Hello,

We sell small flying toys through our own web shop and the big online marketplaces. We want to add a mini folding camera quadcopter for beginners. It should send a live picture to the buyer's phone and hold its height when the sticks are let go. Plan on 300,000 a year.

Folded, it must go in a jacket pocket: no more than 90 x 60 x 35 mm. Ready to fly, it should stay within 130 mm square and 40 g. We promise 0.09 hours in the air on a charge, a little over five minutes, and control out to 25 m, indoors or outside on a calm, dry day.

Beginners hit walls. At a slow walking pace, 1 m/s, the turning blades should not touch the wall. People also handle these things roughly, so it must take 10 N upward at one rotor, 0.15 N m on an arm that is already at the end of its fold, and 20 N on the power button.

Most of our returns are damage in the post, a first crash, or a spare fitted in the wrong place. In its box it must survive a 1 m drop. Whatever breaks most often in a crash must be changed at home by hand, and show where it belongs. The battery must swap without tools and not go in upside down. It travels by air, so it has to pass UN 38.3.

It has to work with our 2.4 GHz handset and our USB charging lead. The lead is for a single 3.7 V lithium cell and ends in two 1.0 mm pins, 2.0 mm apart.

Our contract maker has a toolroom, plastic and rubber moulding, presses, turning, die casting, sheet metal, die-cutting, printing, ultrasonic welding and board assembly, and buys motors, cells, fasteners and electronics from the usual trade suppliers.

Please send us your proposal.

**Design reasoning**

**What five minutes ask of the rotors**

I aim for 32 g, so each rotor carries 0.032 × 9.81 / 4 = 78 mN in hover. A 220 mAh cell lasts 0.09 h at a mean of 2.4 A.

A 6 x 15 mm coreless brushed motor, wound for 14,000 rpm/V, gives 0.68 mN m/A. I estimate 0.36 mN m at 19,000 rpm in hover with a 47 mm propeller, which is 0.56 A with the motor's own friction. Four motors, 0.16 A for the video and 0.05 A for the controller, sensors and radio make 2.45 A, or 5.4 minutes. The drawn parts add up to 34 g, though, which takes 0.59 A a motor, 2.57 A in all, and leaves 5.1 minutes. The motor is rated for 0.55 mN m. At full throttle I expect 24,000 rpm, and (24/19)² = 1.6 times those 32 g in lift.

A 55 mm propeller of the same shape would still fit between rotors 57 mm apart. But at equal lift its torque grows with its diameter, to 0.42 mN m. The total becomes about 2.8 A, and the flight drops to 4.7 minutes.

Drive is direct, on the bushes inside the bought motor. Each motor then needs one electronic switch, where a brushless one needs a three-phase bridge. The price is brushes that wear.

**Four arms in one pocket**

The rotors stand 57 mm apart and the hinges 34 mm apart, which makes each arm 16.3 mm long between axes. The folded blades lie fore and aft.

If all four arms fold inward, across the nose and the tail, the blades reach 52 mm each way: 104 mm, against the 90 allowed. If all four fold into the waist, the front and rear rotor axes end up 3.4 mm apart, and the pods are 8.3 mm wide. So the front arms swing back by 115° and the rear arms inward by 90°. That gives 53 x 77 mm over the pods and blades and 30 mm of height.

The tightest place is between the two folded rear feet, which clear each other by 0.55 mm. This also settles the motor. A 7 mm can needs a pod 1 mm wider for the same wall, which would bring the feet 0.7 mm closer, and they would touch.

**A hinge that clicks and has no lock**

Each arm's ring turns on a 3.2 mm post under the upper shell, between the post's shoulder and the lower shell. A friction hinge would depend on how tightly its screw is driven. I use a spring finger moulded into the shell, which drops into 0.25 mm notches in the arm's flange. It should let go at about 20 mN m, or 1.2 N at the pod. The rotor's reaction is only 0.6 mN m at full throttle.

Lifting one rotor with 10 N tips the ring. Its end play of 0.1 mm over 6.3 mm is used up at 0.016 rad, before the bore wedges on the post at 0.12 / 4.05 = 0.030 rad. The shoulder and the lower shell therefore take the load. The arm is weakest just outside the ring's flange, where two 0.95 mm walls, 4.05 mm high, carry 10 × 12.9 = 129 N mm. Their section modulus is 5.2 mm³, so the stress is 25 MPa, against about 40 for ABS at yield.

The ends of the slot in the shell's skirt stop the arm. There 0.15 N m becomes 30 N at 5 mm, over 0.95 x 4 mm: 8 MPa.

**Motor and leads inside the arm**

The motor enters its pod from below and stops under a lip, gripped by four crush ribs. Four windows let air to the can. A hollow foot closes the pod and centres the can's lower end. The two 0.7 mm leads turn inside the foot, run up its duct and along the beam, rise through a window at the arm's root and pass the post with slack. No wire hangs outside.

**Keeping blades off the wall**

A full ring of 29.5 mm radius would overlap its neighbour by 2 mm. Left on, it would also make the folded width 104 mm, because the front arms fold to the body's sides. Each rotor therefore gets a clip-on arc of 118° on two struts, 3.4 mm from the blade tips at its middle and 3.1 mm at the struts.

At 1 m/s the aircraft brings ½ × 0.034 × 1² = 17 mJ. I estimate that 1.4 N at mid-arc, or 0.85 N at a strut, closes the gap. That absorbs 2.4 or 1.3 mJ, good for 0.4 or 0.3 m/s. A spring that stops 17 mJ in 3.4 mm ends at 10 N, above the 9 that pulls the guard off. The light guard falls short, so its arc must move out: 6 mm more makes 128 mm open. At the 40 g limit the hit brings 20 mJ and ends at 2 × 20 / 9.1 = 4.4 N at a strut. Flown square at a wall, the two front arcs share the energy, and 4.4 / √2 = 3.1 N acting 11.5 mm to the side of each hinge makes 36 mN m; one arc alone could bring up to 51. The detents let go at 20, so they must hold harder. What the detent's finger can bear, the struts' stiffness, and whether the collars stay on when the wall tilts them, have to be worked out.

**One half carries everything**

The upper shell holds the posts, keys, camera and flight board, and the Wi-Fi video module hangs under the board on foam tape. No lead goes to the lower shell, so it lifts right off. A barometer under a foam pad and a six-axis sensor hold the height. A quarter-wave wire serves the 2.4 GHz handset. The camera's bezel stands 1.4 mm off the nose, 0.26 mm past the camera's cover; at 0.7 mm the cover would stand 0.44 mm proud and could scratch.

A thumb's 20 N on the power key passes through its 1.3 mm stem at 15 MPa, then the switch and the board, into a cross rib of the lower shell. The rib spans the 23.6 mm battery bay and bends at about 15 MPa.

**A pack the buyer can change**

A built-in cell would ground the aircraft while it charges. I put the cell, with its bought protection board, in a case that slides in from behind and clicks over a catch. The case carries the socket for your charging pins. A rib on its lid runs in a groove of the bay's roof, so an upturned pack stops at the mouth. With all four motors stalled on a full cell, 4.2 V / 0.53 ohm gives about 8 A; the connector bears 9.

**Moulds for 300,000 a year**

At this volume every plastic piece is injection moulded.
- **ABS** makes the shells, keys, arms, feet and battery case, mostly with walls of about 1 mm. Only the shells need a slide each, for the lens hole and the battery bay. The arm's channel opens downward and its windows upward, so its mould has none.
- **PP** makes the guards, which must spring, and the propellers, which must bend in a crash. The blade is 0.72 mm thick ahead of its trailing edge, about the least that fills reliably in PP; a thinner one would be lighter.

The board is a 0.8 mm FR4 one, and the two foam pads are die-cut. Motors, cell, camera, video module, connectors, switches and 1.4 mm thread-forming screws are bought.

**Assembly and repair**

1. Fit motor, leads and foot to each arm.
2. Lay keys, barometer pad and camera in the upturned upper shell, and screw in the tested board.
3. Set the arms on their posts, plug in the motors, and fit the video module.
4. Close the lower shell with four screws, one up each post.
5. Press on the propellers, click on the guards and slide in the welded pack.

Propellers and guards are meant to come off by hand. One or two moulded dots pair each propeller with its pod. A motor needs the shell opened and its foot prised off at a nick.

**Check against the brief**

- **Folded size:** met at 77 x 53 x 30 mm against 90 x 60 x 35, but only with the guards and covers off. You have yet to agree that they travel separately, and the larger cell's bay must keep within this size.
- **Open size and mass:** met by the model, at 116 mm square and an estimated 34 g, against 130 mm and 40 g. The wider arcs make it 128 mm, and with the covers and the larger cell they may add 6 g at most, which is to be weighed. At 40 g, full throttle lifts only 1.6 × 32 / 40 = 1.3 times the weight, and less with the covers' loss or a low cell, so climbing and steering are to be tested.
- **Flight time:** missed; 5.1 minutes by calculation at 34 g, where only 32 g would give the 5.4. Better guards add more weight, so the pack needs a larger cell, sized once they are weighed, on the charge it yields at the new hover current down to the 3.1 V at which the aircraft lands; its bay grows too.
- **Range, video and height hold:** to be tested.
- **Wall at 1 m/s:** missed; 0.3 to 0.4 m/s. The arcs also leave the blades open from above, from below and toward the body. Each rotor needs a clip-on cover of thin bars, in two halves to get round the propeller, that keeps a child's fingers out there; its openings and the lift it costs have to be worked out.
- **10 N, 0.15 N m and 20 N:** to be tested; the stresses worked out above leave margin, but the post and the switch are not proven.
- **Drop in the box:** to be tested. An arm and propeller of 2.9 g overcome the detent at about 42 g of shock, so the box needs a die-cut card insert that holds all four pods, which is still to be drawn.
- **Spares:** met for marking, though a wrong propeller still fits the shaft. Trials with beginners must show whether the dots, 0.15 mm high, prevent that; if not, the two kinds need different colours or shafts. Changing by hand is to be tested: the press fit must hold in flight and still let go to the fingers.
- **Battery swap:** met for no tools and one way up, with the rear arms open: upturned, the pack's front and rib stand 9.6 mm high at a mouth of 8.9; the estimated pull of 8 N, besides the contacts, is to be tested.
- **UN 38.3:** to be tested on the finished pack.
- **Handset and charging lead:** the pins match in size and spacing. I still need the lead's polarity and charging current and the handset's protocol from you; then the radio link is to be tested.

Other weak spots are mine too. The arms fold one at a time, with the blades turned by hand. The foot's latch strains by nearly 4 % when it is fitted, which is past yield for ABS, so its legs must become thinner or its barb shallower before the mould is cut.

The model you get with this proposal still has the close, open guards, the light detents and the 220 mAh cell. It must not go on sale with them: a child could be cut, and it fails you at the wall and on flight time.

design.py (build123d, millimetres) builds the pieces and their assembly, and ends with product, the parts list, where each made piece names the folder of its shop programs. Its other words: bodies: what moves as one, the first standing still; joins: how the copies of a body hold; joints: a tree, each at 0 in the pose drawn; after: joints that move first; holds_by: the pair that keeps a setting, or hand, or load; lifted: off the floor for this move; flexible: thin and springy; stops: copies that meet at the end of a range; cables: drawn only; order: each copy with the way it comes from, and how far; show: about six seconds of the product at work; comes_out: pulls right out; limbs: a latch, tab or flap that bends as part of its piece; yearly: how many are made in a year; spec: the ratings, loads, sizes and flows of such a product; drives: what moves each axis; balances: it walks, flies, swims or balances. Part 1 of 2:

FILE: design.py
"""Pocket folding camera quadcopter. The nose points to -y, the aircraft's left side to +x."""

from functools import cache
from math import acos, atan, cos, degrees, hypot, pi, radians, sin, sqrt, tan

from build123d import *


# ---------------------------------------------------------------- axes
ROTOR_XY = 28.5
HINGE_XY = 17
HINGE_R = HINGE_XY * sqrt(2)
ARM_L = (ROTOR_XY - HINGE_XY) * sqrt(2)
FRONT_FOLD, REAR_FOLD = 115, 90  # into the waist, and inward behind the tail
# corner: heading of the open arm, fold (+ is anticlockwise), hand of arm and propeller
CORNERS = {
    "front left": (-45, FRONT_FOLD, "A"),
    "rear right": (135, -REAR_FOLD, "A"),
    "front right": (225, -FRONT_FOLD, "B"),
    "rear left": (45, REAR_FOLD, "B"),
}

# ---------------------------------------------------------------- mouldings
WALL = 0.95
DRAFT = 0.6
SLOPE = tan(radians(DRAFT))
GAP = 0.1
CRUSH = 0.1  # what each crush rib gives up to the part that it grips

# ---------------------------------------------------------------- upper shell
SPLIT_Z = 12.5
LOBE_R = 5.5
WAIST_X, WAIST_R = 16.2, 6
END_Y, END_R = 15.3, 3.5
CREASE = 0.2  # each hollow bites this far into its lobe, and leaves a ridge
DOME_Z, DOME_R = 25.7, 80
BEVEL = 1.7
PANEL_X, PANEL_FRONT, PANEL_REAR, PANEL_RISE = 12.5, -13, 11.6, 0.5
PANEL_NOTCH_R, PANEL_TAIL_R = 6, 6.3
PAD_IN, PAD_OUT, PAD_WIDE, PAD_NARROW, PAD_RISE = -2, 5.2, 3, 2.1, 0.6
TONGUE_R, TONGUE_FLARE_Y, TONGUE_RISE = 4.9, -10.5, 0.55
NOSE_X, NOSE_Y, NOSE_FLARE_Y, NOSE_TOP_R, NOSE_SIDE_R = 7.5, -19, -15.8, 1.8, 1.2
CHIN_Z, CHIN_RISE = 14, 2
LENS_Z, LENS_HOLE, BEZEL_D, BEZEL_H, BEZEL_R = 18.7, 5.7, 7.4, 1.4, 0.7  # the bezel stands past the camera's cover
TAIL_R, TAIL_Y, TAIL_RISE = 5.3, 15.7, 0.7
LIGHT_W, LIGHT_Z = 5, (17.4, 19.4)  # window of the status lights in the tail
# key: y, diameter, top, top of its ears
KEYS = {"Power key": (10.7, 6.2, 25.9, 23.9), "Light key": (-6.4, 4.8, 26.3, 24.5)}
KEY_EAR, KEY_EAR_W, KEY_WALL, KEY_STEM, KEY_PLAY, KEY_TRAVEL = 1, 2, 0.9, 1.3, 0.15, 0.2
KEY_FLOAT = 0.3  # free over the ears, so that no key holds its switch down

# ---------------------------------------------------------------- hinge
POST_D, SHOULDER_D, HINGE_PLAY, END_PLAY, LEAD_IN = 3.2, 4.4, 0.12, 0.1, 0.15
RING_D, ROOT_Z = 5.4, 16.6
FLANGE_R, FLANGE_H = 4.1, 1.2
FINGER_W, FINGER_T, FINGER_Z, FINGER_ROOT_Z = 3.4, 0.9, 12.6, 21.3
FINGER_SWELL, FINGER_BEVEL, FINGER_FLARE = 0.7, 0.9, 0.5
RIDGE_LAND, RIDGE_LEAD, DETENT_DEPTH, DETENT_FLANK = 0.3, 0.3, 0.25, 30  # lets go at about 20 mN m, which is 1.2 N on the pod
DETENT_PRELOAD = 0.18  # the finger is moulded this much closer than it sits: it takes up the hinge's play and still presses with 1 N
SCREW_D, PILOT_D, CLEAR_D, SHELL_SCREW_L, BOARD_SCREW_L = 1.4, 1.1, 1.7, 5, 4

# ---------------------------------------------------------------- arm, foot, motor
ARM_Z, BEAM_Z, BEAM_ROOF = SPLIT_Z + END_PLAY / 2, 19.6, 1.1
BEAM_ROOT, BEAM_END = 2, 3.25  # half widths on the hinge's axis and on the rotor's
STEP_R = LOBE_R + 0.25
POD_D, POD_Z, CROWN_D, CROWN_Z, CROWN_HOLE = 8.3, 23.6, 7.3, 24.3, 3.6
NICK_W, NICK_H = 1.6, 0.9
WINDOW_W, WINDOW_Z = 3.1, 19.9
MOTOR_D, MOTOR_L, SHAFT_D, SHAFT_L = 6, 15, 0.8, 5.5
MOTOR_TOP = CROWN_Z - 1.1
MOTOR_Z = MOTOR_TOP - MOTOR_L
MOTOR_RIB_L, MOTOR_END_PLAY = 1.5, 0.2  # ribs grip the can's top, and the foot's seat centres its bottom
LATCH_W, LATCH_SLOT, LATCH_T, LATCH_R, LATCH_ROOT_Z, LATCH_TOP, LATCH_PLAY = 4.8, 2.6, 1.1, 0.5, 13.7, 19.6, 0.15
LATCH_X = POD_D / 2 + 0.03
BARB_Z, BARB_H, BARB_OUT = 18.2, 1.5, 0.5
FOOT_D, FOOT_KNEE_Z, FOOT_TOE_X, TOE_R = 8.2, 7.2, -1.9, 3.5
DUCT_X, DUCT_W, DUCT_SLOT = 5.2, 4.8, 1.9
MOTOR_LEAD_D, LEAD_D, LEAD_WAY = 0.7, 0.5, 2  # 28 and 32 AWG
HAND_DOTS, DOT_D, DOT_H = {"A": 1, "B": 2}, 0.9, 0.15  # on each pod's crown and under each blade, to pair them

# ---------------------------------------------------------------- guard and propeller
GUARD_R, GUARD_SPAN, GUARD_Z, GUARD_T, GUARD_MID_W, GUARD_TIP_W = 29.5, 59, 28.1, 1.2, 2.6, 1.5
STRUT_ANGLE, STRUT_W, STRUT_EDGE, KNEE_R = 41, 1.6, 0.5, 4
STRUT_PATH = [(4.3, 11.3), (21.3, 14.6), (GUARD_R - 2, GUARD_Z - GUARD_T / 2)]  # radius and height at collar, knee and arc
STRUT_T = (2, 1.9, 1.3)  # deepest where a bump bends it most
SWELL_R, SWELL_IN = 1.4, 2.9  # the arc swells inward over each strut
COLLAR_D, COLLAR_Z, RIM_D, RIB_R, RIB_W = 10.1, 7.6, 10.5, 5.9, 1.3
COLLAR_GRIP = 0.2  # the split collar is moulded this much closer than the foot
BEAD_H, BEAD_Z, BEAD_X = 0.25, 11.3, (-2.1, 0.3)  # two beads in the collar click into notches in the foot, and let go at about 9 N
HUB_D, HUB_Z, HUB_TOP, BLADE_Z = 3.7, 24.8, 30, 27.5
HUB_VENT, HUB_BORE, HUB_FLATS = 0.5, SHAFT_D + 0.04, SHAFT_D - 0.06  # three flats in the bore crush on the shaft
PROP_PITCH, ROOT_EASE, CAMBER = 26, 6, 0.05  # the twist eases off inside the radius ROOT_EASE
BLADE_NOSE, TIP_SHARE = 0.6, 0.35
BLADE_T, TRAILING_T, TRAILING_SHARE = 0.72, 0.2, 0.25
BLADE = [(0.8, 2.3), (3.5, 3.9), (6.5, 5.7), (9.5, 6.9), (12.5, 7.4), (15.5, 7.2), (18.2, 6.4), (20.5, 5.2), (22.1, 3.9), (23.1, 2.5), (23.5, 1.3)]  # radius, chord

# ---------------------------------------------------------------- lower shell and battery
PLATE_Z, LIP_T = 11.4, 1.1
BELLY_X, BELLY_FRONT, BELLY_Z, BELLY_R = 12.9, -15, 1.5, 0.8
BAY_X, BAY_Z, BAY_FRONT = 11.8, (BELLY_Z + WALL, PLATE_Z - 0.05), BELLY_FRONT + 1.1  # at the mouth
CATCH_W, CATCH_L, CATCH_Y, CATCH_H, CATCH_SLOT = 12, 8.5, 13.5, 0.7, 1
CATCH_FLANK, CATCH_LEAD, CATCH_PRELOAD = 55, 25, 0.1  # the pack clicks in with about 2 N and pulls out with 8, besides its contacts
SPINE_W, SPINE_H = 1.1, 1.35  # a rib on the pack's lid, in a groove of the bay's roof: holds the pack down, and lets it in one way up only
PACK_FRONT, PACK_REAR, PACK_LID_Z, PACK_WALL, LID_LIP = -10.9, 19.8, 10, 1.15, 1.15
CELL_W, CELL_L, CELL_T, CELL_Y, CELL_Z = 20, 28, 5.5, -9.55, 3.95  # pouch cell 552028, with a tenth of its thickness to swell into
TERRACE_L, TERRACE_T, PROTECTION = 3.2, 1, (16, 2.6, 1.2)
SUPPLY_X, SUPPLY_Z, SUPPLY_PITCH, SUPPLY_PIN = 6, 8.7, 2, 1  # two-pole battery connector with 1.0 mm pins at 2.0 mm, as BT2.0
SUPPLY_PLUG = (5.6, 1.8, 4.4)
SUPPLY_SOCKET = (4.6, 3, 2.6)
BRACE_T, BRACE_X = 1.1, 11.5  # cross ribs that back the board under the keys
BRACE_LEAD, BRACE_LEAD_H = 0.4, 2  # their lead-in
FLEX_NOTCH, FLEX_Z = 4.6, 15  # for the camera's tail, in the front rib

# ---------------------------------------------------------------- electronics
BOARD_Z, BOARD_T = 19.3, 0.8
BOARD_TOP = BOARD_Z + BOARD_T
BOARD_X, BOARD_FRONT, BOARD_REAR, BOARD_CORNER = 13.6, -13.6, 13.6, 2.4
BOARD_SCREWS = [(6.6, 10.8), (-6.6, -10)]
BOARD_PEGS = [(-6.6, 10.8), (11.6, 0)]
BOSS_D, PEG_D, PEG_HOLE = 3, 1.2, 1.4
SWITCH_BODY, SWITCH_H, PLUNGER_D = (3, 2.5, 1.2), 1.6, 1.5  # Omron B3U-1000P
PITCH, SOCKET_BACK, SOCKET_MOUTH, SOCKET_H, PLUG_TAIL, MATED_H, PLUG_GRIP = 1.2, 2, 2.5, 1.4, 2.1, 1.6, 0.04  # Molex Pico-EZmate 78171 and 78172
SOCKET_X, SOCKET_Y = 10.6, 4.4
# socket under the board: its place, the turn of its leads from +y, poles
SOCKETS = {
    "front left": ((SOCKET_X, -SOCKET_Y), 180, 2),
    "rear right": ((-SOCKET_X, SOCKET_Y), 0, 2),
    "front right": ((-SOCKET_X, -SOCKET_Y), 180, 2),
    "rear left": ((SOCKET_X, SOCKET_Y), 0, 2),
    "video": ((0.4, -10.4), 90, 3),
}
SUPPLY_PADS, SUPPLY_HOLE = [(SUPPLY_X + side * SUPPLY_PITCH / 2, -12) for side in (1, -1)], 1.2
ANTENNA_PAD, PIN_HOLE = (-12.4, 0), 0.5
BARO_AT, BARO_H, BARO_PAD, BARO_SQUEEZE = (10.2, -7), 1, (5.4, 5.4, 2), 0.55
BARO_PAD_Z = BOARD_TOP + BARO_H - BARO_SQUEEZE
BARO_SEAT_D = 4.2
TAPE, PAD_CORNER = (6, 13, 2), 0.5
MODULE, MODULE_Y = (16, 16, 0.8), 2
CAMERA_W, CAMERA_L, BARREL_D, BARREL_L = 6.4, 3.4, 5.5, 1.6
LENS_D, LENS_SAG, LENS_T, LENS_SEAT = 5, 0.6, 0.3, 0.2

LOW = (Align.CENTER, Align.CENTER, Align.MIN)
HIGH = (Align.CENTER, Align.CENTER, Align.MAX)


def polar(r, angle):
    return r * cos(radians(angle)), r * sin(radians(angle))


def hinge(corner, fold=0):
    """The arm's frame: origin on the floor under the hinge, x along the arm."""
    heading = CORNERS[corner][0]
    return Pos(*polar(HINGE_R, heading)) * Rot(0, 0, heading + fold)


def rotor(corner):
    return hinge(corner) * Pos(ARM_L, 0)


def beam_half(x):
    return BEAM_ROOT + (BEAM_END - BEAM_ROOT) * x / ARM_L


def rod(d, z0, z1, at=(0, 0), draft=0.0):
    """An upright round feature, d across at z0; with draft it narrows toward z1."""
    plane = Plane((*at, z0), x_dir=(1, 0, 0), z_dir=(0, 0, 1 if z1 > z0 else -1))
    if draft:
        return Solid.make_cone(d / 2, d / 2 - abs(z1 - z0) * tan(radians(draft)), abs(z1 - z0), plane)
    return Solid.make_cylinder(d / 2, abs(z1 - z0), plane)


def slab(x0, x1, y0, y1, z0, z1):
    return Solid.make_box(x1 - x0, y1 - y0, z1 - z0, Plane((x0, y0, z0)))


def tapered(x0, x1, y0, y1, z0, z1, draft=DRAFT):
    """A block that has these sides at z0 and narrows toward z1."""
    lean = abs(z1 - z0) * tan(radians(draft))
    rims = [[(x0 + k, y0 + k, z), (x1 - k, y0 + k, z), (x1 - k, y1 - k, z), (x0 + k, y1 - k, z)] for k, z in ((0, z0), (lean, z1))]
    return Solid.make_loft([Wire.make_polygon(rim) for rim in rims], ruled=True)


def crush_rib(x, z0, z1, lead_in):
    """A sharp rib that points along -x and stands CRUSH inside the face at x, with a ramp that goes on past z1.."""
    rim = lambda tip, z: Wire.make_polygon([(tip, 0, z), (tip + 0.4, -0.4, z), (tip + 0.4, 0.4, z)])
    return Solid.make_loft([rim(x - CRUSH, z0), rim(x - CRUSH, z1), rim(x + 1.5 * CRUSH, z1 + lead_in)], ruled=True)


def dome(rise=0.0):
    """The ball that the back is a part of."""
    return Solid.make_sphere(DOME_R + rise, Plane((0, 0, DOME_Z - DOME_R), x_dir=(0, 0, -1), z_dir=(1, 0, 0)))


def crown(part):
    """The face of a part that lies on the dome."""
    return part.faces().filter_by(GeomType.SPHERE).sort_by(SortBy.AREA)[-1]


def body_plan(z, inset=0.0):
    """Four round lobes, joined by hollow arcs to the waist and to the two ends."""
    lobe = Vector(HINGE_XY, HINGE_XY)
    waist = Vector(WAIST_X + WAIST_R, HINGE_XY - sqrt((LOBE_R + WAIST_R - CREASE) ** 2 - (WAIST_X + WAIST_R - HINGE_XY) ** 2))
    end = Vector(HINGE_XY - sqrt((LOBE_R + END_R - CREASE) ** 2 - (END_Y + END_R - HINGE_XY) ** 2), END_Y + END_R)

    def ridge(centre, r, way):
        span, own = (centre - lobe).length, LOBE_R - inset
        turn = degrees(acos((span**2 + own**2 - (r + inset) ** 2) / (2 * span * own)))
        return lobe + (centre - lobe).normalized().rotate(Axis.Z, way * turn) * own

    a, b, c, d = Vector(WAIST_X - inset, waist.Y), ridge(waist, WAIST_R, 1), ridge(end, END_R, -1), Vector(end.X, END_Y - inset)
    with BuildSketch(Plane.XY.offset(z)) as plan:
        with BuildLine():
            RadiusArc(a, b, WAIST_R + inset)
            ThreePointArc(b, lobe + Vector(polar(LOBE_R - inset, 45)), c)
            RadiusArc(c, d, END_R + inset)
            mirror(about=Plane.YZ)
            mirror(about=Plane.XZ)
            for side in (1, -1):
                Line((side * a.X, -a.Y), (side * a.X, a.Y))
                Line((-d.X, side * d.Y), (d.X, side * d.Y))
        make_face()
    return plan.sketch


@cache
def hull(inset=0.0):
    """The bevelled, domed body; with an inset, the room under a wall of that thickness."""
    with BuildPart() as part:
        extrude(body_plan(SPLIT_Z, inset), amount=15, dir=(0, 0, 1), taper=DRAFT)
        add(dome(-inset), mode=Mode.INTERSECT)
        from_middle = lambda edge: hypot((edge @ 0.5).X, (edge @ 0.5).Y)
        chamfer(crown(part).edges().sort_by(from_middle)[:-4], BEVEL - 0.55 * inset)  # the hollows
        chamfer(crown(part).edges().sort_by(from_middle)[-4:], BEVEL - 0.55 * inset)  # the lobes
    return part.part


def chin(rise=0.0):
    """The cylinder whose underside is the nose's round lower edge."""
    r = (NOSE_X**2 + CHIN_RISE**2) / (2 * CHIN_RISE)
    return Solid.make_cylinder(r - rise, 30, Plane((0, 5, CHIN_Z + r), x_dir=(0, 0, 1), z_dir=(0, -1, 0)))


def along_lens(d, y0, y1):
    return Solid.make_cylinder(d / 2, y1 - y0, Plane((0, y0, LENS_Z), x_dir=(0, 0, -1), z_dir=(0, 1, 0)))


@cache
def nose():
    """The nose, which runs back over the dome as a tongue round the light key."""
    key_y = KEYS["Light key"][0]
    with BuildPart() as part:
        with BuildSketch(Plane.XY.offset(CHIN_Z - 1)) as plan:
            with BuildLine():
                side = [(TONGUE_R, key_y), (TONGUE_R, TONGUE_FLARE_Y), (NOSE_X, NOSE_FLARE_Y), (NOSE_X, NOSE_Y)]
                Polyline(*side, *[(-x, y) for x, y in reversed(side)])
                ThreePointArc((-TONGUE_R, key_y), (0, key_y + TONGUE_R), (TONGUE_R, key_y))
            make_face()
            fillet(plan.vertices().filter_by_position(Axis.Y, NOSE_FLARE_Y - GAP, TONGUE_FLARE_Y + GAP), 2.5)
        extrude(amount=15, dir=(0, 0, 1))
        draft(part.faces().sort_by(Axis.Z)[1:-1], Plane.XY.offset(CHIN_Z), DRAFT)
        add(dome(TONGUE_RISE), mode=Mode.INTERSECT)
        fillet(crown(part).edges().sort_by(Axis.Y)[0], NOSE_TOP_R)
        fillet([e for e in part.edges() if abs(e.center().X) > NOSE_X - 1 and e.center().Y < NOSE_Y + 0.5 and e.length > 5], NOSE_SIDE_R)
        add(chin(), mode=Mode.INTERSECT)
    return part.part


@cache
def panel():
    """The raised, polished panel on the back."""
    leg_r = (PANEL_X - PANEL_NOTCH_R) / 2
    with BuildPart() as part:
        with BuildSketch(Plane.XY.offset(DOME_Z - 4)) as plan:
            with Locations((0, (PANEL_FRONT + PANEL_REAR) / 2)):
                Rectangle(2 * PANEL_X, PANEL_REAR - PANEL_FRONT)
            with Locations((0, KEYS["Light key"][0] - 10)):
                SlotCenterToCenter(20, 2 * PANEL_NOTCH_R, rotation=90, mode=Mode.SUBTRACT)
            with Locations((0, KEYS["Power key"][0])):
                Circle(PANEL_TAIL_R, mode=Mode.SUBTRACT)
            fillet(plan.vertices().group_by(Axis.Y)[0], leg_r - 0.25)
            fillet(plan.vertices().group_by(Axis.Y)[-1], 2.4)
        extrude(amount=6)
        add(dome(PANEL_RISE), mode=Mode.INTERSECT)
        chamfer(crown(part).edges(), 0.25)
    return part.part


@cache
def pad():
    """The teardrop pad on a lobe, for an arm that points along +x."""
    with BuildPart() as part:
        with BuildSketch(Plane.XY.offset(ROOT_Z)) as plan:
            with Locations((HINGE_R, 0)):
                Polygon((PAD_IN, -PAD_WIDE), (PAD_OUT, -PAD_NARROW), (PAD_OUT, PAD_NARROW), (PAD_IN, PAD_WIDE), align=None)
            fillet(plan.vertices().group_by(Axis.X)[0], 2.5)
            fillet(plan.vertices().group_by(Axis.X)[-1], 1.3)
        extrude(amount=8)
        add(dome(PAD_RISE), mode=Mode.INTERSECT)
        fillet(crown(part).edges(), 0.25)
    return part.part


@cache
def tail():
    """The raised boss round the power key, which runs down the rear wall."""
    key_y = KEYS["Power key"][0]
    with BuildPart() as part:
        with BuildSketch(Plane.XY.offset(SPLIT_Z)) as plan:
            with BuildLine():
                Polyline((TAIL_R, key_y), (TAIL_R, TAIL_Y), (-TAIL_R, TAIL_Y), (-TAIL_R, key_y))
                ThreePointArc((-TAIL_R, key_y), (0, key_y - TAIL_R), (TAIL_R, key_y))
            make_face()
            fillet(plan.vertices().group_by(Axis.Y)[-1], 1.6)
        extrude(amount=15, taper=DRAFT)
        add(dome(TAIL_RISE), mode=Mode.INTERSECT)
        fillet(crown(part).edges(), 0.6)
    return part.part


@cache
def upper_skin():
    with BuildPart() as part:
        add([hull(), nose(), panel(), tail()])
        add([pad().rotate(Axis.Z, heading) for heading, _, _ in CORNERS.values()])
        with BuildSketch(Plane.XY.offset(LENS_Z)) as bezel:
            with Locations((0, NOSE_Y - BEZEL_H)):
                Rectangle(BEZEL_D / 2, 2 * BEZEL_H, align=Align.MIN)
            fillet(bezel.vertices().group_by(Axis.Y)[0].sort_by(Axis.X)[-1], BEZEL_R)
        revolve(axis=Axis((0, 0, LENS_Z), (0, 1, 0)))
    return part.part


def nose_room(inset=WALL):
    """The camera's room, open below."""
    with BuildPart() as part:
        add(tapered(inset - NOSE_X, NOSE_X - inset, NOSE_Y + inset, 2 - END_Y, SPLIT_Z - 1, DOME_Z - 1.7 - inset))
        chamfer(part.faces().sort_by(Axis.Z)[-1].edges().sort_by(Axis.Y)[:3], 0.9)
    return part.part


def tail_room():
    """Cores out the tail boss behind the power key, against sink.."""
    x, front = TAIL_R - WALL - 0.25, KEYS["Power key"][0] + KEY_EAR_W
    return tapered(-x, x, front, TAIL_Y - WALL - 0.25, SPLIT_Z - 1, DOME_Z) & dome(TAIL_RISE - WALL - 0.2)


def arm_slot(corner):
    """What the arm sweeps out of the skirt."""
    fold = CORNERS[corner][1]
    way = 1 if fold > 0 else -1
    turned = lambda x, y: tuple(Vector(x, y).rotate(Axis.Z, fold))[:2]
    with BuildPart() as part:
        with BuildSketch(Plane.XY.offset(SPLIT_Z - 1)):
            rim = [(2, -way * beam_half(2)), (10, -way * beam_half(10)), polar(12, fold / 2), turned(11, way * beam_half(11)), turned(2, way * beam_half(2))]
            Polygon(*rim[::way], align=None)
        extrude(amount=BEAM_Z + 0.2 - SPLIT_Z + 1, taper=DRAFT)
        add(rod(2 * STEP_R - 0.3, ROOT_Z + 0.2, BEAM_Z + 1), mode=Mode.SUBTRACT)
    return hinge(corner) * part.part


def light_notch():
    return tapered(-LIGHT_W / 2, LIGHT_W / 2, END_Y - 2, END_Y + 2, SPLIT_Z - 1, LIGHT_Z[1])


def detent_tooth(crest, height):
    """The corners of the detent's ridge, or of its notch, with the crest at that radius on -x."""
    base = RIDGE_LAND / 2 + height / tan(radians(DETENT_FLANK))
    return [(-crest - height, -base), (-crest, -RIDGE_LAND / 2), (-crest, RIDGE_LAND / 2), (-crest - height, base)]


def finger():
    """The detent's spring finger, in the arm's frame."""
    face, crest, top = FLANGE_R + 0.15, FLANGE_R - DETENT_DEPTH - DETENT_PRELOAD, DOME_Z - 2.9
    lean = (FINGER_ROOT_Z - FINGER_Z) * SLOPE
    half = lambda k, swell: [(-face - FINGER_T - k, FINGER_W / 2 + k), (-face + k, FINGER_W / 2 + k), (-face + k + swell, FINGER_W / 2 + k - FINGER_BEVEL)]
    sections = ((half(0, 0.01), FINGER_Z), (half(lean, FINGER_SWELL), FINGER_ROOT_Z), (half(lean + FINGER_FLARE, FINGER_SWELL), top))
    with BuildPart() as part:
        rims = [[(x, y, z) for x, y in (*side, *[(x, -y) for x, y in reversed(side)])] for side, z in sections]
        add(Solid.make_loft([Wire.make_polygon(rim) for rim in rims], ruled=True))
        # ridge, with a lead-in for the arm's flange at its end
        with BuildSketch(Plane.XY.offset(FINGER_Z)):
            Polygon(*detent_tooth(crest + RIDGE_LEAD, face - crest - RIDGE_LEAD + GAP), align=None)
        with BuildSketch(Plane.XY.offset(FINGER_Z + RIDGE_LEAD)) as ridge:
            Polygon(*detent_tooth(crest, face - crest + GAP), align=None)
        loft()
        extrude(ridge.sketch, amount=top - FINGER_Z - RIDGE_LEAD, taper=-DRAFT)
    return part.part


def ear_pocket(name):
    """Keeps a key in the shell, and from turning.."""
    y, d, _, seat = KEYS[name]
    x, w = d / 2 + KEY_EAR + KEY_PLAY, KEY_EAR_W / 2 + KEY_PLAY
    return slab(-x, x, y - w, y + w, BOARD_TOP, seat + KEY_FLOAT)


def key_guide(name):
    """A half collar in front of a key, whose ends guide its ears.."""
    y, d, _, seat = KEYS[name]
    return rod(d + 2 * (KEY_PLAY + WALL), seat - KEY_WALL, DOME_Z, (0, y)) & slab(-d, d, y - d, y, BOARD_TOP, DOME_Z)


@cache
def make_upper_shell():
    with BuildPart() as part:
        add(upper_skin())
        add([hull(WALL), nose_room(), tail_room(), light_notch()], mode=Mode.SUBTRACT)
        add([arm_slot(corner) for corner in CORNERS], mode=Mode.SUBTRACT)
        add(along_lens(LENS_HOLE, NOSE_Y - 2, NOSE_Y + 2), mode=Mode.SUBTRACT)
        # hinge posts, detent fingers, key guides, the barometer pad's seat, board bosses and pegs
        with BuildPart(mode=Mode.PRIVATE) as inside:
            for corner in CORNERS:
                shoulder_z = ROOT_Z + END_PLAY / 2
                post = rod(POST_D, shoulder_z, SPLIT_Z, draft=DRAFT)
                post = [post.chamfer(0.3, None, [post.edges().sort_by(Axis.Z)[0]]), rod(POST_D + 2 * LEAD_IN, shoulder_z, shoulder_z - 0.25, draft=45)]
                add([hinge(corner) * s for s in (*post, rod(SHOULDER_D, shoulder_z, DOME_Z, draft=-DRAFT), finger())])
            add([key_guide(name) for name in KEYS])
            add(rod(BARO_SEAT_D, BARO_PAD_Z + BARO_PAD[2], DOME_Z, BARO_AT) - rod(BARO_SEAT_D - 2.2, BOARD_TOP, DOME_Z, BARO_AT))
            add([rod(BOSS_D, BOARD_TOP, DOME_Z, at, -DRAFT) for at in BOARD_SCREWS])
            add([rod(PEG_D + 1, BOARD_TOP, DOME_Z, at, -DRAFT) for at in BOARD_PEGS])
            add([rod(PEG_D, BOARD_TOP, BOARD_Z - 0.4, at, 4) for at in BOARD_PEGS])
            add(dome(-WALL / 2), mode=Mode.INTERSECT)
        add(inside.part)
        add([hinge(corner) * rod(PILOT_D + 0.06, SPLIT_Z, SPLIT_Z + SHELL_SCREW_L + 1, draft=DRAFT) for corner in CORNERS], mode=Mode.SUBTRACT)
        add([rod(PILOT_D + 0.04, BOARD_TOP, BOARD_Z + BOARD_SCREW_L + 0.5, at, DRAFT) for at in BOARD_SCREWS], mode=Mode.SUBTRACT)
        for name, (y, d, top, _) in KEYS.items():
            add([rod(d + 2 * KEY_PLAY, BOARD_TOP, top + 1, (0, y)), ear_pocket(name)], mode=Mode.SUBTRACT)
    return part.part


def make_key(name):
    _, d, top, seat = KEYS[name]
    skirt_z = seat - KEY_WALL
    with BuildPart() as part:
        add(rod(d, skirt_z, top))
        fillet(part.edges().sort_by(Axis.Z)[-1], 0.4)
        add(slab(-d / 2 - KEY_EAR, d / 2 + KEY_EAR, -KEY_EAR_W / 2, KEY_EAR_W / 2, skirt_z, seat))
        add(rod(d - 2 * KEY_WALL, skirt_z, top - 1.1, draft=2), mode=Mode.SUBTRACT)
        add(rod(KEY_STEM, BOARD_TOP + SWITCH_H, top - 1, draft=-1))  # stem on the switch
        if name == "Power key":
            # the finger finds it by a moulded ring and bar
            with BuildSketch(Plane.XY.offset(top)):
                Circle(d / 2 - 0.7)
                Circle(d / 2 - 1.2, mode=Mode.SUBTRACT)
                with Locations((0, d / 4)):
                    Rectangle(1.9, d / 2, mode=Mode.SUBTRACT)
                    Rectangle(0.5, 2.2)
            extrude(amount=-0.2, mode=Mode.SUBTRACT)
    return part.part


def make_power_key():
    return make_key("Power key")


def make_light_key():
    return make_key("Light key")


def bay(play=0.0, front=BAY_FRONT, rear=END_Y + 1, x=BAY_X):
    """The battery's tunnel, drafted along y."""
    rims = []
    for y in (front, rear):
        k = play + (END_Y - y) * SLOPE
        rims.append([(k - x, y, BAY_Z[0] + k), (x - k, y, BAY_Z[0] + k), (x - k, y, BAY_Z[1] - k), (k - x, y, BAY_Z[1] - k)])
    return Solid.make_loft([Wire.make_polygon(rim) for rim in rims], ruled=True)


def spine(play=0.0, front=BAY_FRONT + 1.5, rear=END_Y + 1):
    """The groove in the bay's roof, drafted like it."""
    rims = []
    for y in (front, rear):
        k = (END_Y - y) * SLOPE
        x, z = SPINE_W / 2 + (0 if play else GAP / 2 + (y - front) * SLOPE), BAY_Z[1] + SPINE_H - k - play
        rims.append([(-x, y, PACK_LID_Z + GAP), (x, y, PACK_LID_Z + GAP), (x, y, z), (-x, y, z)])
    return Solid.make_loft([Wire.make_polygon(rim) for rim in rims], ruled=True)


def bay_room(rear=END_Y + 1):
    """The tunnel with its groove, less the bulkhead at its front that backs the battery plug.."""
    w, z = SUPPLY_PLUG[0] / 2 + 1.2, SUPPLY_Z - SUPPLY_PLUG[2] / 2 - 1.2
    return bay(rear=rear) + spine(rear=rear) - slab(SUPPLY_X - w, SUPPLY_X + w, BAY_FRONT - 1, PACK_FRONT - GAP, z, SPLIT_Z)


def plug_slot():
    """The T-slot, with a lead-in, that slides over the battery plug as the shells close, and takes the pack's push and pull off the board.."""
    w, t, h = SUPPLY_PLUG
    x, pins = w / 2 + GAP, (SUPPLY_PITCH + SUPPLY_PIN) / 2 + 2 * GAP
    with BuildPart() as part:
        with Locations((SUPPLY_X, 0)):
            add(tapered(-x, x, BAY_FRONT, BAY_FRONT + t + GAP, SUPPLY_Z - h / 2 - GAP, SPLIT_Z + 1, -DRAFT))
            add(tapered(-x, x, BAY_FRONT, BAY_FRONT + t + GAP, SPLIT_Z - 0.7, SPLIT_Z, -30))
            add(tapered(-pins, pins, BAY_FRONT + 1, PACK_FRONT + 3, SUPPLY_Z - 1, SPLIT_Z + 1, -DRAFT))
    return part.part


def brace(y, flat):
    """A cross rib from the bay's walls up to the board, which takes a finger's push from behind a key's switch.."""
    with BuildPart() as part:
        with BuildSketch(Plane.XZ.offset(-y)):
            side = [(BRACE_X, SPLIT_Z), (BRACE_X - 0.1, SPLIT_Z + 0.5), (flat, BOARD_Z)]
            Polygon(*side, *[(-x, z) for x, z in reversed(side)], align=None)
        extrude(amount=BRACE_T, both=True)
        add(tapered(-2 * BRACE_X, 2 * BRACE_X, y - BRACE_T / 2, y + BRACE_T / 2, BOARD_Z, SPLIT_Z, -DRAFT), mode=Mode.INTERSECT)
        # lead-in on the outer face, which passes the lights or the video socket as the shells close
        out = 1 if y > MODULE_Y else -1
        with BuildSketch(Plane.YZ):
            with Locations((y + out * BRACE_T / 2, BOARD_Z)):
                wedge = [(-out * BRACE_LEAD, 0), (out * BRACE_LEAD, -2 * BRACE_LEAD_H), (out * BRACE_LEAD, 0)]
                Polygon(*wedge[::out], align=None)
        extrude(amount=BRACE_X, both=True, mode=Mode.SUBTRACT)
    return part.part


def catch_cuts():
    """Two slots free the catch in the bay's floor."""
    z = (BELLY_Z - 1, BAY_Z[0] + 1)
    slots = [slab(x - CATCH_SLOT / 2, x + CATCH_SLOT / 2, CATCH_Y - CATCH_L, END_Y + 1, *z) for x in ((CATCH_W + CATCH_SLOT) / 2, -(CATCH_W + CATCH_SLOT) / 2)]
    return [*slots, slab(-1.6, 1.6, CATCH_Y - 3, CATCH_Y, *z)]


@cache
def make_lower_shell():
    with BuildPart() as part:
        extrude(body_plan(SPLIT_Z), amount=SPLIT_Z - PLATE_Z, dir=(0, 0, -1))
        fillet(part.faces().sort_by(Axis.Z)[0].edges(), 0.6)
        with BuildPart() as belly:
            add(tapered(-BELLY_X, BELLY_X, BELLY_FRONT, END_Y, PLATE_Z + 0.7, BELLY_Z))
            fillet([e for e in belly.edges() if e.center().Z < PLATE_Z and e.center().Y < END_Y - 1], BELLY_R)
        # chin that closes the nose from below
        chin_x = NOSE_X - WALL - 0.2
        add((chin() - chin(WALL)) & slab(-chin_x, chin_x, NOSE_Y + WALL + 0.2, WALL - END_Y, 0, LENS_Z))
        add(slab(-chin_x, chin_x, -END_Y, WALL - END_Y, SPLIT_Z, LENS_Z) - chin(WALL / 2))
        # lips that locate the upper shell
        lip_x = WAIST_X - WALL - GAP
        add([tapered(x, x + LIP_T, -5, 5, SPLIT_Z, SPLIT_Z + 1.4, 3) for x in (lip_x - LIP_T, -lip_x)])
        add(tapered(0.15 - LIGHT_W / 2, LIGHT_W / 2 - 0.15, END_Y - 1.1, END_Y, SPLIT_Z, LIGHT_Z[0]))
        # ribs behind the two switches, and the hood over the roof's groove
        front_y, rear_y = MODULE_Y - MODULE[1] / 2 - 1, MODULE_Y + MODULE[1] / 2 + 1
        add(brace(front_y, FLEX_NOTCH / 2 + 1.2) - tapered(-FLEX_NOTCH / 2, FLEX_NOTCH / 2, front_y - 1, front_y + 1, FLEX_Z, BOARD_TOP, -DRAFT))
        add(brace(rear_y, SWITCH_BODY[0] / 2 + 0.5))
        add(tapered(-SPINE_W / 2 - 1.5, SPINE_W / 2 + 1.5, BAY_FRONT + 0.4, END_Y - 0.5, SPLIT_Z, BAY_Z[1] + SPINE_H + WALL, 5))
        # battery bay with the plug's bulkhead
        add([bay_room(), plug_slot(), *catch_cuts()], mode=Mode.SUBTRACT)
        # screw holes with a rim round each head
        for corner in CORNERS:
            add(hinge(corner) * (rod(5, PLATE_Z, PLATE_Z - 1.1, draft=5) - rod(3, PLATE_Z, PLATE_Z - 1.2, draft=-2)))
            add(hinge(corner) * rod(CLEAR_D, PLATE_Z - 1, SPLIT_Z), mode=Mode.SUBTRACT)
    return part.part


def beam_plan(x0, x1, z, inset=0.0):
    with BuildSketch(Plane.XY.offset(z)) as plan:
        Polygon((x0, inset - beam_half(x0)), (x1, inset - beam_half(x1)), (x1, beam_half(x1) - inset), (x0, beam_half(x0) - inset), align=None)
    return plan.sketch


def pod_windows():
    """Four windows round the motor's seat, open at the top."""
    with BuildPart() as part:
        with PolarLocations(0, 4, 45):
            add(tapered(2, POD_D, -WINDOW_W / 2, WINDOW_W / 2, WINDOW_Z, CROWN_Z + 1, -1))
        add(rod(MOTOR_D - 0.1, MOTOR_TOP - GAP, CROWN_Z + 2), mode=Mode.SUBTRACT)
    return Pos(ARM_L, 0) * part.part


def pod_nicks():
    """A nick in each side of the pod's rim, where the foot is prised off."""
    return slab(-NICK_W / 2, NICK_W / 2, -POD_D, POD_D, ARM_Z - 1, ARM_Z + NICK_H)


def lead_window():
    """Opens the channel through the root's deck and its step, so that the motor's plug passes it in one slanting push.."""
    return tapered(RING_D / 2 + 0.05, STEP_R + 2, -LEAD_WAY / 2, LEAD_WAY / 2, ROOT_Z - 2, BEAM_Z - BEAM_ROOF)


def latch_plan(x0, z):
    """Its round corners let the two rear feet fold side by side."""
    with BuildSketch(Plane.XY.offset(z)) as plan:
        with Locations((x0, 0)):
            Rectangle(LATCH_X + LATCH_T - x0, LATCH_W, align=(Align.MIN, Align.CENTER))
        fillet(plan.vertices().group_by(Axis.X)[-1], LATCH_R)
    return plan.sketch


def latch_notch():
    return slab(1.5, POD_D, -LATCH_W / 2 - GAP, LATCH_W / 2 + GAP, ARM_Z - GAP, LATCH_ROOT_Z + GAP / 2)


def arm_room():
    """The motor's bore with four crush ribs, the notch for the foot's latch, and the leads' channel under the beam.."""
    pod = (ARM_L, 0)
    with BuildPart() as part:
        add(rod(MOTOR_D + 0.33, ARM_Z, MOTOR_TOP, pod, DRAFT))
        with Locations(pod), PolarLocations(0, 4):
            add(crush_rib(MOTOR_D / 2, MOTOR_TOP, MOTOR_TOP - MOTOR_RIB_L, -1), mode=Mode.SUBTRACT)
        add([Pos(pod) * latch_notch(), Pos(pod) * pod_nicks(), lead_window()])
        extrude(beam_plan(RING_D / 2, STEP_R + 2, ARM_Z, WALL), amount=ROOT_Z - WALL - ARM_Z, taper=DRAFT)
        extrude(beam_plan(STEP_R + WALL, ARM_L - POD_D / 2, ARM_Z, WALL), amount=BEAM_Z - BEAM_ROOF - ARM_Z, taper=DRAFT)
        add(tapered(ARM_L - DUCT_X, ARM_L - 2, -DUCT_SLOT / 2, DUCT_SLOT / 2, ARM_Z, ROOT_Z - WALL))
    return part.part


@cache
def arm():
    pod = (ARM_L, 0)
    with BuildPart() as part:
        extrude(beam_plan(0, ARM_L - 1, ARM_Z), amount=BEAM_Z - ARM_Z, taper=DRAFT)
        add(rod(2 * STEP_R, ROOT_Z, BEAM_Z + 1), mode=Mode.SUBTRACT)
        add([rod(RING_D, ARM_Z, ROOT_Z, draft=DRAFT), rod(2 * FLANGE_R, ARM_Z, ARM_Z + FLANGE_H)])
        # pod with its crown, and the barb for the foot's latch
        with BuildPart() as tube:
            add(rod(POD_D, ARM_Z, POD_Z, pod, DRAFT))
            fillet(tube.edges().sort_by(Axis.Z)[-1], 0.25)
            add(rod(CROWN_D, POD_Z, CROWN_Z, pod, 5))
            fillet(tube.edges().sort_by(Axis.Z)[-1], 0.3)
        with BuildSketch(Plane.XZ):
            with Locations((ARM_L + LATCH_X, BARB_Z)):
                Polygon((-0.7, 0), (-0.7, -BARB_H), (-0.1, -BARB_H), (BARB_OUT, -0.4), (BARB_OUT, 0), align=None)
        extrude(amount=LATCH_SLOT / 2 - 0.2, both=True)
        add([arm_room(), pod_windows(), rod(CROWN_HOLE, MOTOR_TOP, CROWN_Z, pod)], mode=Mode.SUBTRACT)
        # hinge bore with its lead-in, and a detent notch for open and for each fold
        add([rod(POST_D + HINGE_PLAY, ROOT_Z, ARM_Z, draft=DRAFT), rod(POST_D + HINGE_PLAY + 2 * LEAD_IN, ROOT_Z, ROOT_Z - 0.3, draft=45)], mode=Mode.SUBTRACT)
        for fold in (0, FRONT_FOLD, -REAR_FOLD):
            with BuildSketch(Plane.XY.offset(ARM_Z)):
                Polygon(*detent_tooth(FLANGE_R - DETENT_DEPTH, 1), align=None, rotation=-fold)
            extrude(amount=FLANGE_H, mode=Mode.SUBTRACT)
    return part.part


def crown_dots(hand):
    r = (CROWN_D + CROWN_HOLE) / 4 - 0.1
    return [rod(DOT_D, CROWN_Z, CROWN_Z + DOT_H, (ARM_L + side * r, 0), 30) for side in (-1, 1)[: HAND_DOTS[hand]]]


@cache
def make_arm_a():
    with BuildPart() as part:
        add([arm(), *crown_dots("A")])
    return part.part


@cache
def make_arm_b():
    with BuildPart() as part:
        add([mirror(arm(), Plane.XZ, mode=Mode.PRIVATE), *crown_dots("B")])
    return part.part


def foot_side(inset=0.0):
    """The foot's slanted sole, seen from the side."""
    run, rise = FOOT_D / 2 - FOOT_TOE_X, FOOT_KNEE_Z
    lift = inset * hypot(run, rise) / run
    sole = lambda x: (x - FOOT_TOE_X) * rise / run + lift
    with BuildPart() as part:
        with BuildSketch(Plane.XZ) as side:
            Polygon((-DUCT_X - 1, inset), (FOOT_TOE_X + (inset - lift) * run / rise, inset), (DUCT_X + 2, sole(DUCT_X + 2)), (DUCT_X + 2, POD_Z), (-DUCT_X - 1, POD_Z), align=None)
            fillet(side.vertices().group_by(Axis.Y)[0].sort_by(Axis.X)[-1], TOE_R - inset)
        extrude(amount=FOOT_D, both=True)
    return part.part


def foot_room():
    """The motor's seat, the duct, and the room in which the leads turn.."""
    with BuildPart() as part:
        floor = MOTOR_Z - MOTOR_END_PLAY
        add([rod(MOTOR_D - 0.9, floor, 0, draft=DRAFT), tapered(WALL - DUCT_X, 0, -DUCT_SLOT / 2, DUCT_SLOT / 2, ARM_Z + 1, 0)])
        add(rod(MOTOR_D + GAP, floor, LATCH_ROOT_Z, draft=-DRAFT))
        add(foot_side(WALL), mode=Mode.INTERSECT)
    return part.part


def latch_window():
    return tapered(FOOT_D / 2, DUCT_X + 1, -LATCH_SLOT / 2, LATCH_SLOT / 2, ARM_Z, BARB_Z + LATCH_PLAY)


def foot_notches():
    """One in each side of the rim, with a sloping sill, for the guard's beads.."""
    r, floor = FOOT_D / 2 - BEAD_H - 0.03, BEAD_Z + 0.03
    with BuildPart() as part:
        with BuildSketch(Plane.XZ):
            Polygon((0, ARM_Z), (0, floor), (r, floor), (r + 0.6, floor - 0.6), (r + 0.6, ARM_Z), align=None)
        revolve(axis=Axis.Z)
        add(slab(BEAD_X[0] - 2 * GAP, BEAD_X[1] + 2 * GAP, -FOOT_D, FOOT_D, 0, ARM_Z), mode=Mode.INTERSECT)
    return part.part


@cache
def make_foot():
    with BuildPart() as part:
        with BuildSketch(Plane.XY.offset(ARM_Z)) as plan:
            Circle(FOOT_D / 2)
            with Locations((-DUCT_X / 2, 0)):
                RectangleRounded(DUCT_X, DUCT_W, 1.6)
        extrude(amount=-ARM_Z - 1, taper=DRAFT)
        add(foot_side(), mode=Mode.INTERSECT)
        # latch: two legs and a bar that hooks over the pod's barb
        extrude(latch_plan(1.5, ARM_Z), amount=LATCH_ROOT_Z - ARM_Z)
        extrude(latch_plan(LATCH_X, LATCH_ROOT_Z), amount=LATCH_TOP - LATCH_ROOT_Z, taper=DRAFT)
        # strip that closes the beam's channel
        add(extrude(beam_plan(STEP_R + 0.5, ARM_L - DUCT_X + 0.9, ARM_Z, WALL + GAP), amount=LATCH_T, mode=Mode.PRIVATE).moved(Pos(-ARM_L, 0)))
        add([foot_room(), latch_window(), foot_notches()], mode=Mode.SUBTRACT)
    return part.part


def collar_gap():
    return tapered(-COLLAR_D, 0, -DUCT_W / 2 - GAP, DUCT_W / 2 + GAP, ARM_Z, COLLAR_Z)


def strut():
    """A strut along +x, of rounded section, with a gusset at the collar."""
    root, knee, top = (Vector(p) for p in STRUT_PATH)
    low, high = ((b - a).normalized() for a, b in ((root, knee), (knee, top)))
    mitre = (low + high).normalized()
    across = [low.rotate(Axis.Z, 90), mitre.rotate(Axis.Z, 90) / mitre.dot(low), Vector(-1 / high.Y, 0)]
    spots = list(zip((root, knee, top + high * 0.3), across, STRUT_T))
    with BuildPart() as part:
        with BuildSketch(Plane.XZ) as side:
            under, over = ([p + n * (way * t / 2) for p, n, t in spots] for way in (-1, 1))
            Polygon(*under, *reversed(over), align=None)
            fillet(side.vertices().sort_by_distance(under[1])[0], KNEE_R + STRUT_T[1] / 2)
            fillet(side.vertices().sort_by_distance(over[1])[0], KNEE_R - STRUT_T[1] / 2)
        extrude(amount=STRUT_W / 2, both=True)
        fillet([e for e in part.faces().filter_by(Plane.XZ).edges() if root.X + 1 < e.center().X and e.center().Z < top.Y - 1], STRUT_EDGE)
        with BuildSketch(Plane.XZ):
            with Locations(STRUT_PATH[0]):
                Polygon((0, 0), (0, -2.6), (4, 0.2), align=None)
        extrude(amount=STRUT_W / 2 - 0.3, both=True)
    return part.part


@cache
def make_guard():
    with BuildPart() as part:
        # arc
        with BuildSketch(Plane.XY.offset(GUARD_Z - GUARD_T)) as plan:
            with BuildLine():
                outer = ThreePointArc(polar(GUARD_R, -GUARD_SPAN), (GUARD_R, 0), polar(GUARD_R, GUARD_SPAN))
                inner = ThreePointArc(polar(GUARD_R - GUARD_TIP_W, -GUARD_SPAN), (GUARD_R - GUARD_MID_W, 0), polar(GUARD_R - GUARD_TIP_W, GUARD_SPAN))
                Line(outer @ 0, inner @ 0)
                Line(outer @ 1, inner @ 1)
            make_face()
            fillet(plan.vertices(), 0.65)
            with PolarLocations(GUARD_R - SWELL_IN + SWELL_R, 2, -STRUT_ANGLE, 4 * STRUT_ANGLE):
                Circle(SWELL_R)
            swells = [polar(GUARD_R - SWELL_IN, side * STRUT_ANGLE) for side in (1, -1)]
            fillet([v for at in swells for v in plan.vertices().sort_by_distance((*at, 0))[:2]], 1.5)
        extrude(amount=GUARD_T)
        fillet(part.faces().filter_by(Plane.XY).edges(), 0.35)
        with PolarLocations(0, 2, -STRUT_ANGLE, 4 * STRUT_ANGLE):
            add(strut())
        # split collar with a rim and three ribs; its gap straddles the foot's duct
        rim_z = STRUT_PATH[0][1]
        with BuildPart() as collar:
            add([rod(COLLAR_D, rim_z, COLLAR_Z, draft=DRAFT), rod(RIM_D, rim_z, SPLIT_Z, draft=DRAFT)])
            rims = collar.edges().sort_by(Axis.Z)
            fillet([rims[0], rims[-1]], 0.3)
        with PolarLocations(0, 3):
            add(tapered(FOOT_D / 2, RIB_R, -RIB_W / 2, RIB_W / 2, rim_z, COLLAR_Z))
        add(rod(FOOT_D - COLLAR_GRIP, ARM_Z, COLLAR_Z - 1, draft=DRAFT), mode=Mode.SUBTRACT)
        # two beads, whose lead-in is the bore's own
        with BuildPart() as beads:
            crest = (FOOT_D - COLLAR_GRIP) / 2 - BEAD_H
            with BuildSketch(Plane.XZ):
                Polygon((crest, SPLIT_Z), (crest, BEAD_Z), (crest + 0.5, BEAD_Z - 0.5), (crest + 0.5, SPLIT_Z), align=None)
            revolve(axis=Axis.Z)
            add(slab(*BEAD_X, -FOOT_D, FOOT_D, 0, ARM_Z), mode=Mode.INTERSECT)
        add([rod(FOOT_D + 0.4, ARM_Z, BEAD_Z, draft=30), collar_gap()], mode=Mode.SUBTRACT)
    return part.part


def blade_angle(r):
    return degrees(atan(PROP_PITCH / (2 * pi * hypot(r, ROOT_EASE))))


def blade_plane(r):
    """The plane of the blade's section at r: x along the chord toward the leading edge."""
    return Plane((r, 0, BLADE_Z), x_dir=(0, *polar(1, blade_angle(r))), z_dir=(1, 0, 0))


def camber_point(chord, share, lift=0.0):
    """On the section's mean line, that share of the chord behind the leading edge."""
    return chord * (0.5 - share), CAMBER * chord * (4 * share * (1 - share) - 0.5) + lift


def blade_section(r, chord):
    """A cambered aerofoil with a round nose, which runs out to a fine trailing edge and thins at the tip."""
    t, nose, run_out = min(BLADE_T, TIP_SHARE * chord), min(BLADE_NOSE / chord, 0.3), 1 - TRAILING_SHARE
    point = lambda share, across: camber_point(chord, share, across / 2)
    with BuildSketch(blade_plane(r)) as section:
        with BuildLine():
            Spline(point(nose, t), point(nose / 4, 0.66 * t), point(0, 0), point(nose / 4, -0.66 * t), point(nose, -t))
            for side in (1, -1):
                middle = ThreePointArc(*[point(share, side * t) for share in (nose, 0.5, run_out)])
                ThreePointArc(middle @ 1, point(1 - TRAILING_SHARE / 2, side * (t - (t - TRAILING_T) / 3)), point(1, side * TRAILING_T))
            Line(point(1, TRAILING_T), point(1, -TRAILING_T))
        make_face()
    return section.sketch


def blade_dots(hand):
    """Under the roots of both blades, so that they balance.."""
    dots = []
    for r, chord in BLADE[2 : 2 + HAND_DOTS[hand]]:
        plane = blade_plane(r)
        under = Plane(plane.from_local_coords(camber_point(chord, 0.4)), z_dir=-plane.y_dir)
        height = BLADE_T / 2 + DOT_H
        dots.append(Solid.make_cone(DOT_D / 2 + height - DOT_H, DOT_D / 2 - DOT_H, height, under))
    return [*dots, *[dot.rotate(Axis.Z, 180) for dot in dots]]


@cache
def propeller(hand):
    """Drawn to turn anticlockwise, seen from above."""
    with BuildPart() as part:
        blade = loft([blade_section(r, chord) for r, chord in BLADE])
        add([blade.rotate(Axis.Z, 180), *blade_dots(hand)])
        with BuildPart() as hub:
            add(rod(HUB_D, BLADE_Z, HUB_TOP, draft=1))
            fillet(hub.edges().sort_by(Axis.Z)[-1], 1.3)
            add(rod(HUB_D, BLADE_Z, HUB_Z, draft=1))
        # press fit on the 0.8 mm shaft, with a lead-in; the shoulder under the vent keeps the hub off the pod
        with BuildSketch(Plane.XY.offset(HUB_Z)):
            Circle(HUB_BORE / 2)
            RegularPolygon(HUB_FLATS / 2, 3, major_radius=False, mode=Mode.INTERSECT)
        extrude(amount=MOTOR_TOP + SHAFT_L - HUB_Z, mode=Mode.SUBTRACT)
        add([rod(HUB_VENT, HUB_Z, HUB_TOP), rod(SHAFT_D + 0.5, HUB_Z, HUB_Z + 0.4, draft=40)], mode=Mode.SUBTRACT)
    return part.part


def make_propeller_a():
    return propeller("A")


@cache
def make_propeller_b():
    with BuildPart() as part:
        add(mirror(propeller("B"), Plane.XZ, mode=Mode.PRIVATE))
    return part.part


def pack_plan(z):
    """The pack follows the bay's taper."""
    front, mouth = (BAY_X - GAP - (END_Y - y) * SLOPE for y in (PACK_FRONT, END_Y))
    side = [(front, PACK_FRONT), (mouth, END_Y + 0.05), (BELLY_X - 0.2, END_Y + 0.05), (BELLY_X - 0.2, PACK_REAR)]
    with BuildSketch(Plane.XY.offset(z)) as plan:
        Polygon(*side, *[(-x, y) for x, y in reversed(side)], align=None)
        fillet(plan.vertices().group_by(Axis.Y)[0], 0.9)
        fillet(plan.vertices().group_by(Axis.Y)[-1], 0.5)
    return plan.sketch

def pack_half():
    """Half the width inside the pack, where it lies in the bay."""
    return BAY_X - GAP - (END_Y - PACK_FRONT) * SLOPE - PACK_WALL


def pack_room():
    """Widens behind the bay's mouth, to keep the wall even.."""
    rooms = ((pack_half(), PACK_FRONT + PACK_WALL), (BELLY_X - 0.2 - PACK_WALL, END_Y + 0.05 + PACK_WALL))
    narrow, wide = (tapered(-x, x, front, PACK_REAR - PACK_WALL, PACK_LID_Z, CELL_Z) for x, front in rooms)
    return narrow + wide


def socket_notch():
    w, _, h = SUPPLY_SOCKET
    return slab(SUPPLY_X - w / 2 - GAP, SUPPLY_X + w / 2 + GAP, PACK_FRONT - 1, PACK_FRONT + 2, SUPPLY_Z - h / 2 - GAP, PACK_LID_Z)


@cache
def make_battery_tray():
    with BuildPart() as part:
        extrude(pack_plan(PACK_LID_Z), amount=PACK_LID_Z, dir=(0, 0, -1))
        draft(part.faces().sort_by(Axis.Z)[1:-1], Plane.XY.offset(PACK_LID_Z).reverse(), DRAFT)
        add(bay(GAP, PACK_FRONT - 1, PACK_REAR + 1, 2 * BAY_X), mode=Mode.INTERSECT)
        add([pack_room(), socket_notch()], mode=Mode.SUBTRACT)
        # ribs that centre the cell
        with Locations((0, -3), (0, 10)):
            add([slab(x, x + 0.7, -0.5, 0.5, CELL_Z - GAP, CELL_Z + CELL_T / 2) for x in (CELL_W / 2 + GAP, -CELL_W / 2 - GAP - 0.7)])
        # ledge for the finger nail, and barb for the bay's catch
        add(slab(-6, 6, PACK_REAR - 0.5, PACK_REAR + 1, PACK_LID_Z - 1, PACK_LID_Z))
        with BuildSketch(Plane.YZ):
            flank, lead = (1 / tan(radians(angle)) for angle in (CATCH_FLANK, CATCH_LEAD))
            crest, height = CATCH_Y - (CATCH_H - CATCH_PRELOAD) * flank, CATCH_H + 0.25
            with Locations((crest, BAY_Z[0] - CATCH_H)):
                Polygon((-0.4 - height * lead, height), (-0.4, 0), (0, 0), (height * flank, height), align=None)
        extrude(amount=1.4, both=True)
    return part.part


def make_battery_lid():
    x, front = pack_half() - GAP, PACK_FRONT + PACK_WALL + GAP
    with BuildPart() as part:
        extrude(pack_plan(PACK_LID_Z), amount=WALL, dir=(0, 0, 1))
        add(spine(GAP / 2, PACK_FRONT, END_Y))
        # lips that locate it in the tray, and a rib behind the socket
        lips = [(-x, SUPPLY_X - 4, front, front + LID_LIP), (-x, LID_LIP - x, front, CELL_Y + 3), (x - LID_LIP, x, front, CELL_Y + 3)]
        add([slab(*lip, PACK_LID_Z - 1.2, PACK_LID_Z) for lip in lips])
        back = PACK_FRONT + SUPPLY_SOCKET[1] + GAP
        add(slab(SUPPLY_X - 2, SUPPLY_X + 2, back, back + LID_LIP, PACK_LID_Z - 2, PACK_LID_Z))
    return part.part


def socket_place(name):
    """A socket's frame: origin under the board, leads toward +y."""
    at, turn, _ = SOCKETS[name]
    return Pos(*at, BOARD_Z) * Rot(0, 0, turn)


def poles(count):
    return [(k - (count - 1) / 2) * PITCH for k in range(count)]


def board_outline():
    """Corners cut back for the detent fingers."""
    side = [(BOARD_X - BOARD_CORNER, BOARD_FRONT), (BOARD_X, BOARD_FRONT + BOARD_CORNER), (BOARD_X, BOARD_REAR - BOARD_CORNER), (BOARD_X - BOARD_CORNER, BOARD_REAR)]
    return [*side, *[(-x, y) for x, y in reversed(side)]]


def make_flight_board():
    holes = [(CLEAR_D, BOARD_SCREWS), (PEG_HOLE, BOARD_PEGS), (SUPPLY_HOLE, SUPPLY_PADS), (PIN_HOLE, [ANTENNA_PAD])]
    with BuildPart() as part:
        with BuildSketch():
            Polygon(*board_outline(), align=None)
            for d, places in holes:
                with Locations(*places):
                    Circle(d / 2, mode=Mode.SUBTRACT)
        extrude(amount=BOARD_T)
    return part.part


def make_pad(size):
    with BuildPart() as part:
        with BuildSketch():
            RectangleRounded(*size[:2], PAD_CORNER)
        extrude(amount=size[2])
    return part.part


def make_barometer_pad():
    """Open-cell foam, stuck in the shell, against the propellers' wash."""
    return make_pad(BARO_PAD)


def make_module_tape():
    return make_pad(TAPE)


# ---------------------------------------------------------------- bought parts
def make_motor():
    with BuildPart() as part:
        Cylinder(MOTOR_D / 2, MOTOR_L, align=HIGH)
        chamfer(part.edges().filter_by(GeomType.CIRCLE), 0.2)
        Cylinder(1.1, 0.5, align=LOW)
        add(rod(SHAFT_D + 0.05, 1, 2 - MOTOR_L), mode=Mode.SUBTRACT)
    return part.part


def make_motor_rotor():
    with BuildPart() as part:
        add(rod(SHAFT_D, 2 - MOTOR_L, SHAFT_L))
        chamfer(part.edges().sort_by(Axis.Z)[-1], 0.1)
    return part.part


def make_screw(length):
    """Thread-forming pan head screw for plastics, with a cross recess."""
    with BuildPart() as part:
        with BuildSketch(Plane.XZ):
            Polygon((0, -length), (0.15, -length), (SCREW_D / 2, 1.1 - length), (SCREW_D / 2, 0), (1.35, 0), (1.35, 0.67), (0.95, 1.16), (0, 1.16), align=None)
        revolve(axis=Axis.Z)
        with BuildSketch(Plane.XY.offset(0.5)):
            Rectangle(1.4, 0.35)
            Rectangle(0.35, 1.4)
        extrude(amount=1, mode=Mode.SUBTRACT)
    return part.part


def make_switch():
    with BuildPart() as part:
        Box(*SWITCH_BODY, align=LOW)
        add(rod(PLUNGER_D + 0.05, SWITCH_BODY[2] - 0.7, SWITCH_H), mode=Mode.SUBTRACT)
    return part.part


def make_switch_plunger():
    with BuildPart() as part:
        add(rod(PLUNGER_D, SWITCH_BODY[2] - 0.7 + KEY_TRAVEL, SWITCH_H))
    return part.part


def plug_body(count, grip=0.0):
    """A flat plug that is pressed straight into its socket; the key at its nose lets it in one way round."""
    half, nose, z = (count - 1) * PITCH / 2 + 1 + grip / 2, 0.8 - SOCKET_BACK, (-MATED_H, -0.3)
    return slab(-half, half, nose - grip / 2, PLUG_TAIL + grip / 2, *z) + slab(0.3, 1.1, nose - 0.4, nose, *z)


def make_socket(count):
    half = (count - 1) * PITCH / 2 + 1.5
    with BuildPart() as part:
        add(slab(-half, half, -SOCKET_BACK, SOCKET_MOUTH, -SOCKET_H, 0))
        add([plug_body(count), slab(1.1 - half, half - 1.1, 0, SOCKET_MOUTH, -SOCKET_H, -0.8)], mode=Mode.SUBTRACT)
    return part.part


def make_plug(count):
    with BuildPart() as part:
        add(plug_body(count, PLUG_GRIP))
    return part.part


def supply_pins():
    """From the plug's face into the pack's socket."""
    y = BAY_FRONT + SUPPLY_PLUG[1]
    return [Solid.make_cylinder(SUPPLY_PIN / 2, 3.6, Plane((side * SUPPLY_PITCH / 2, y, 0), z_dir=(0, 1, 0))) for side in (1, -1)]
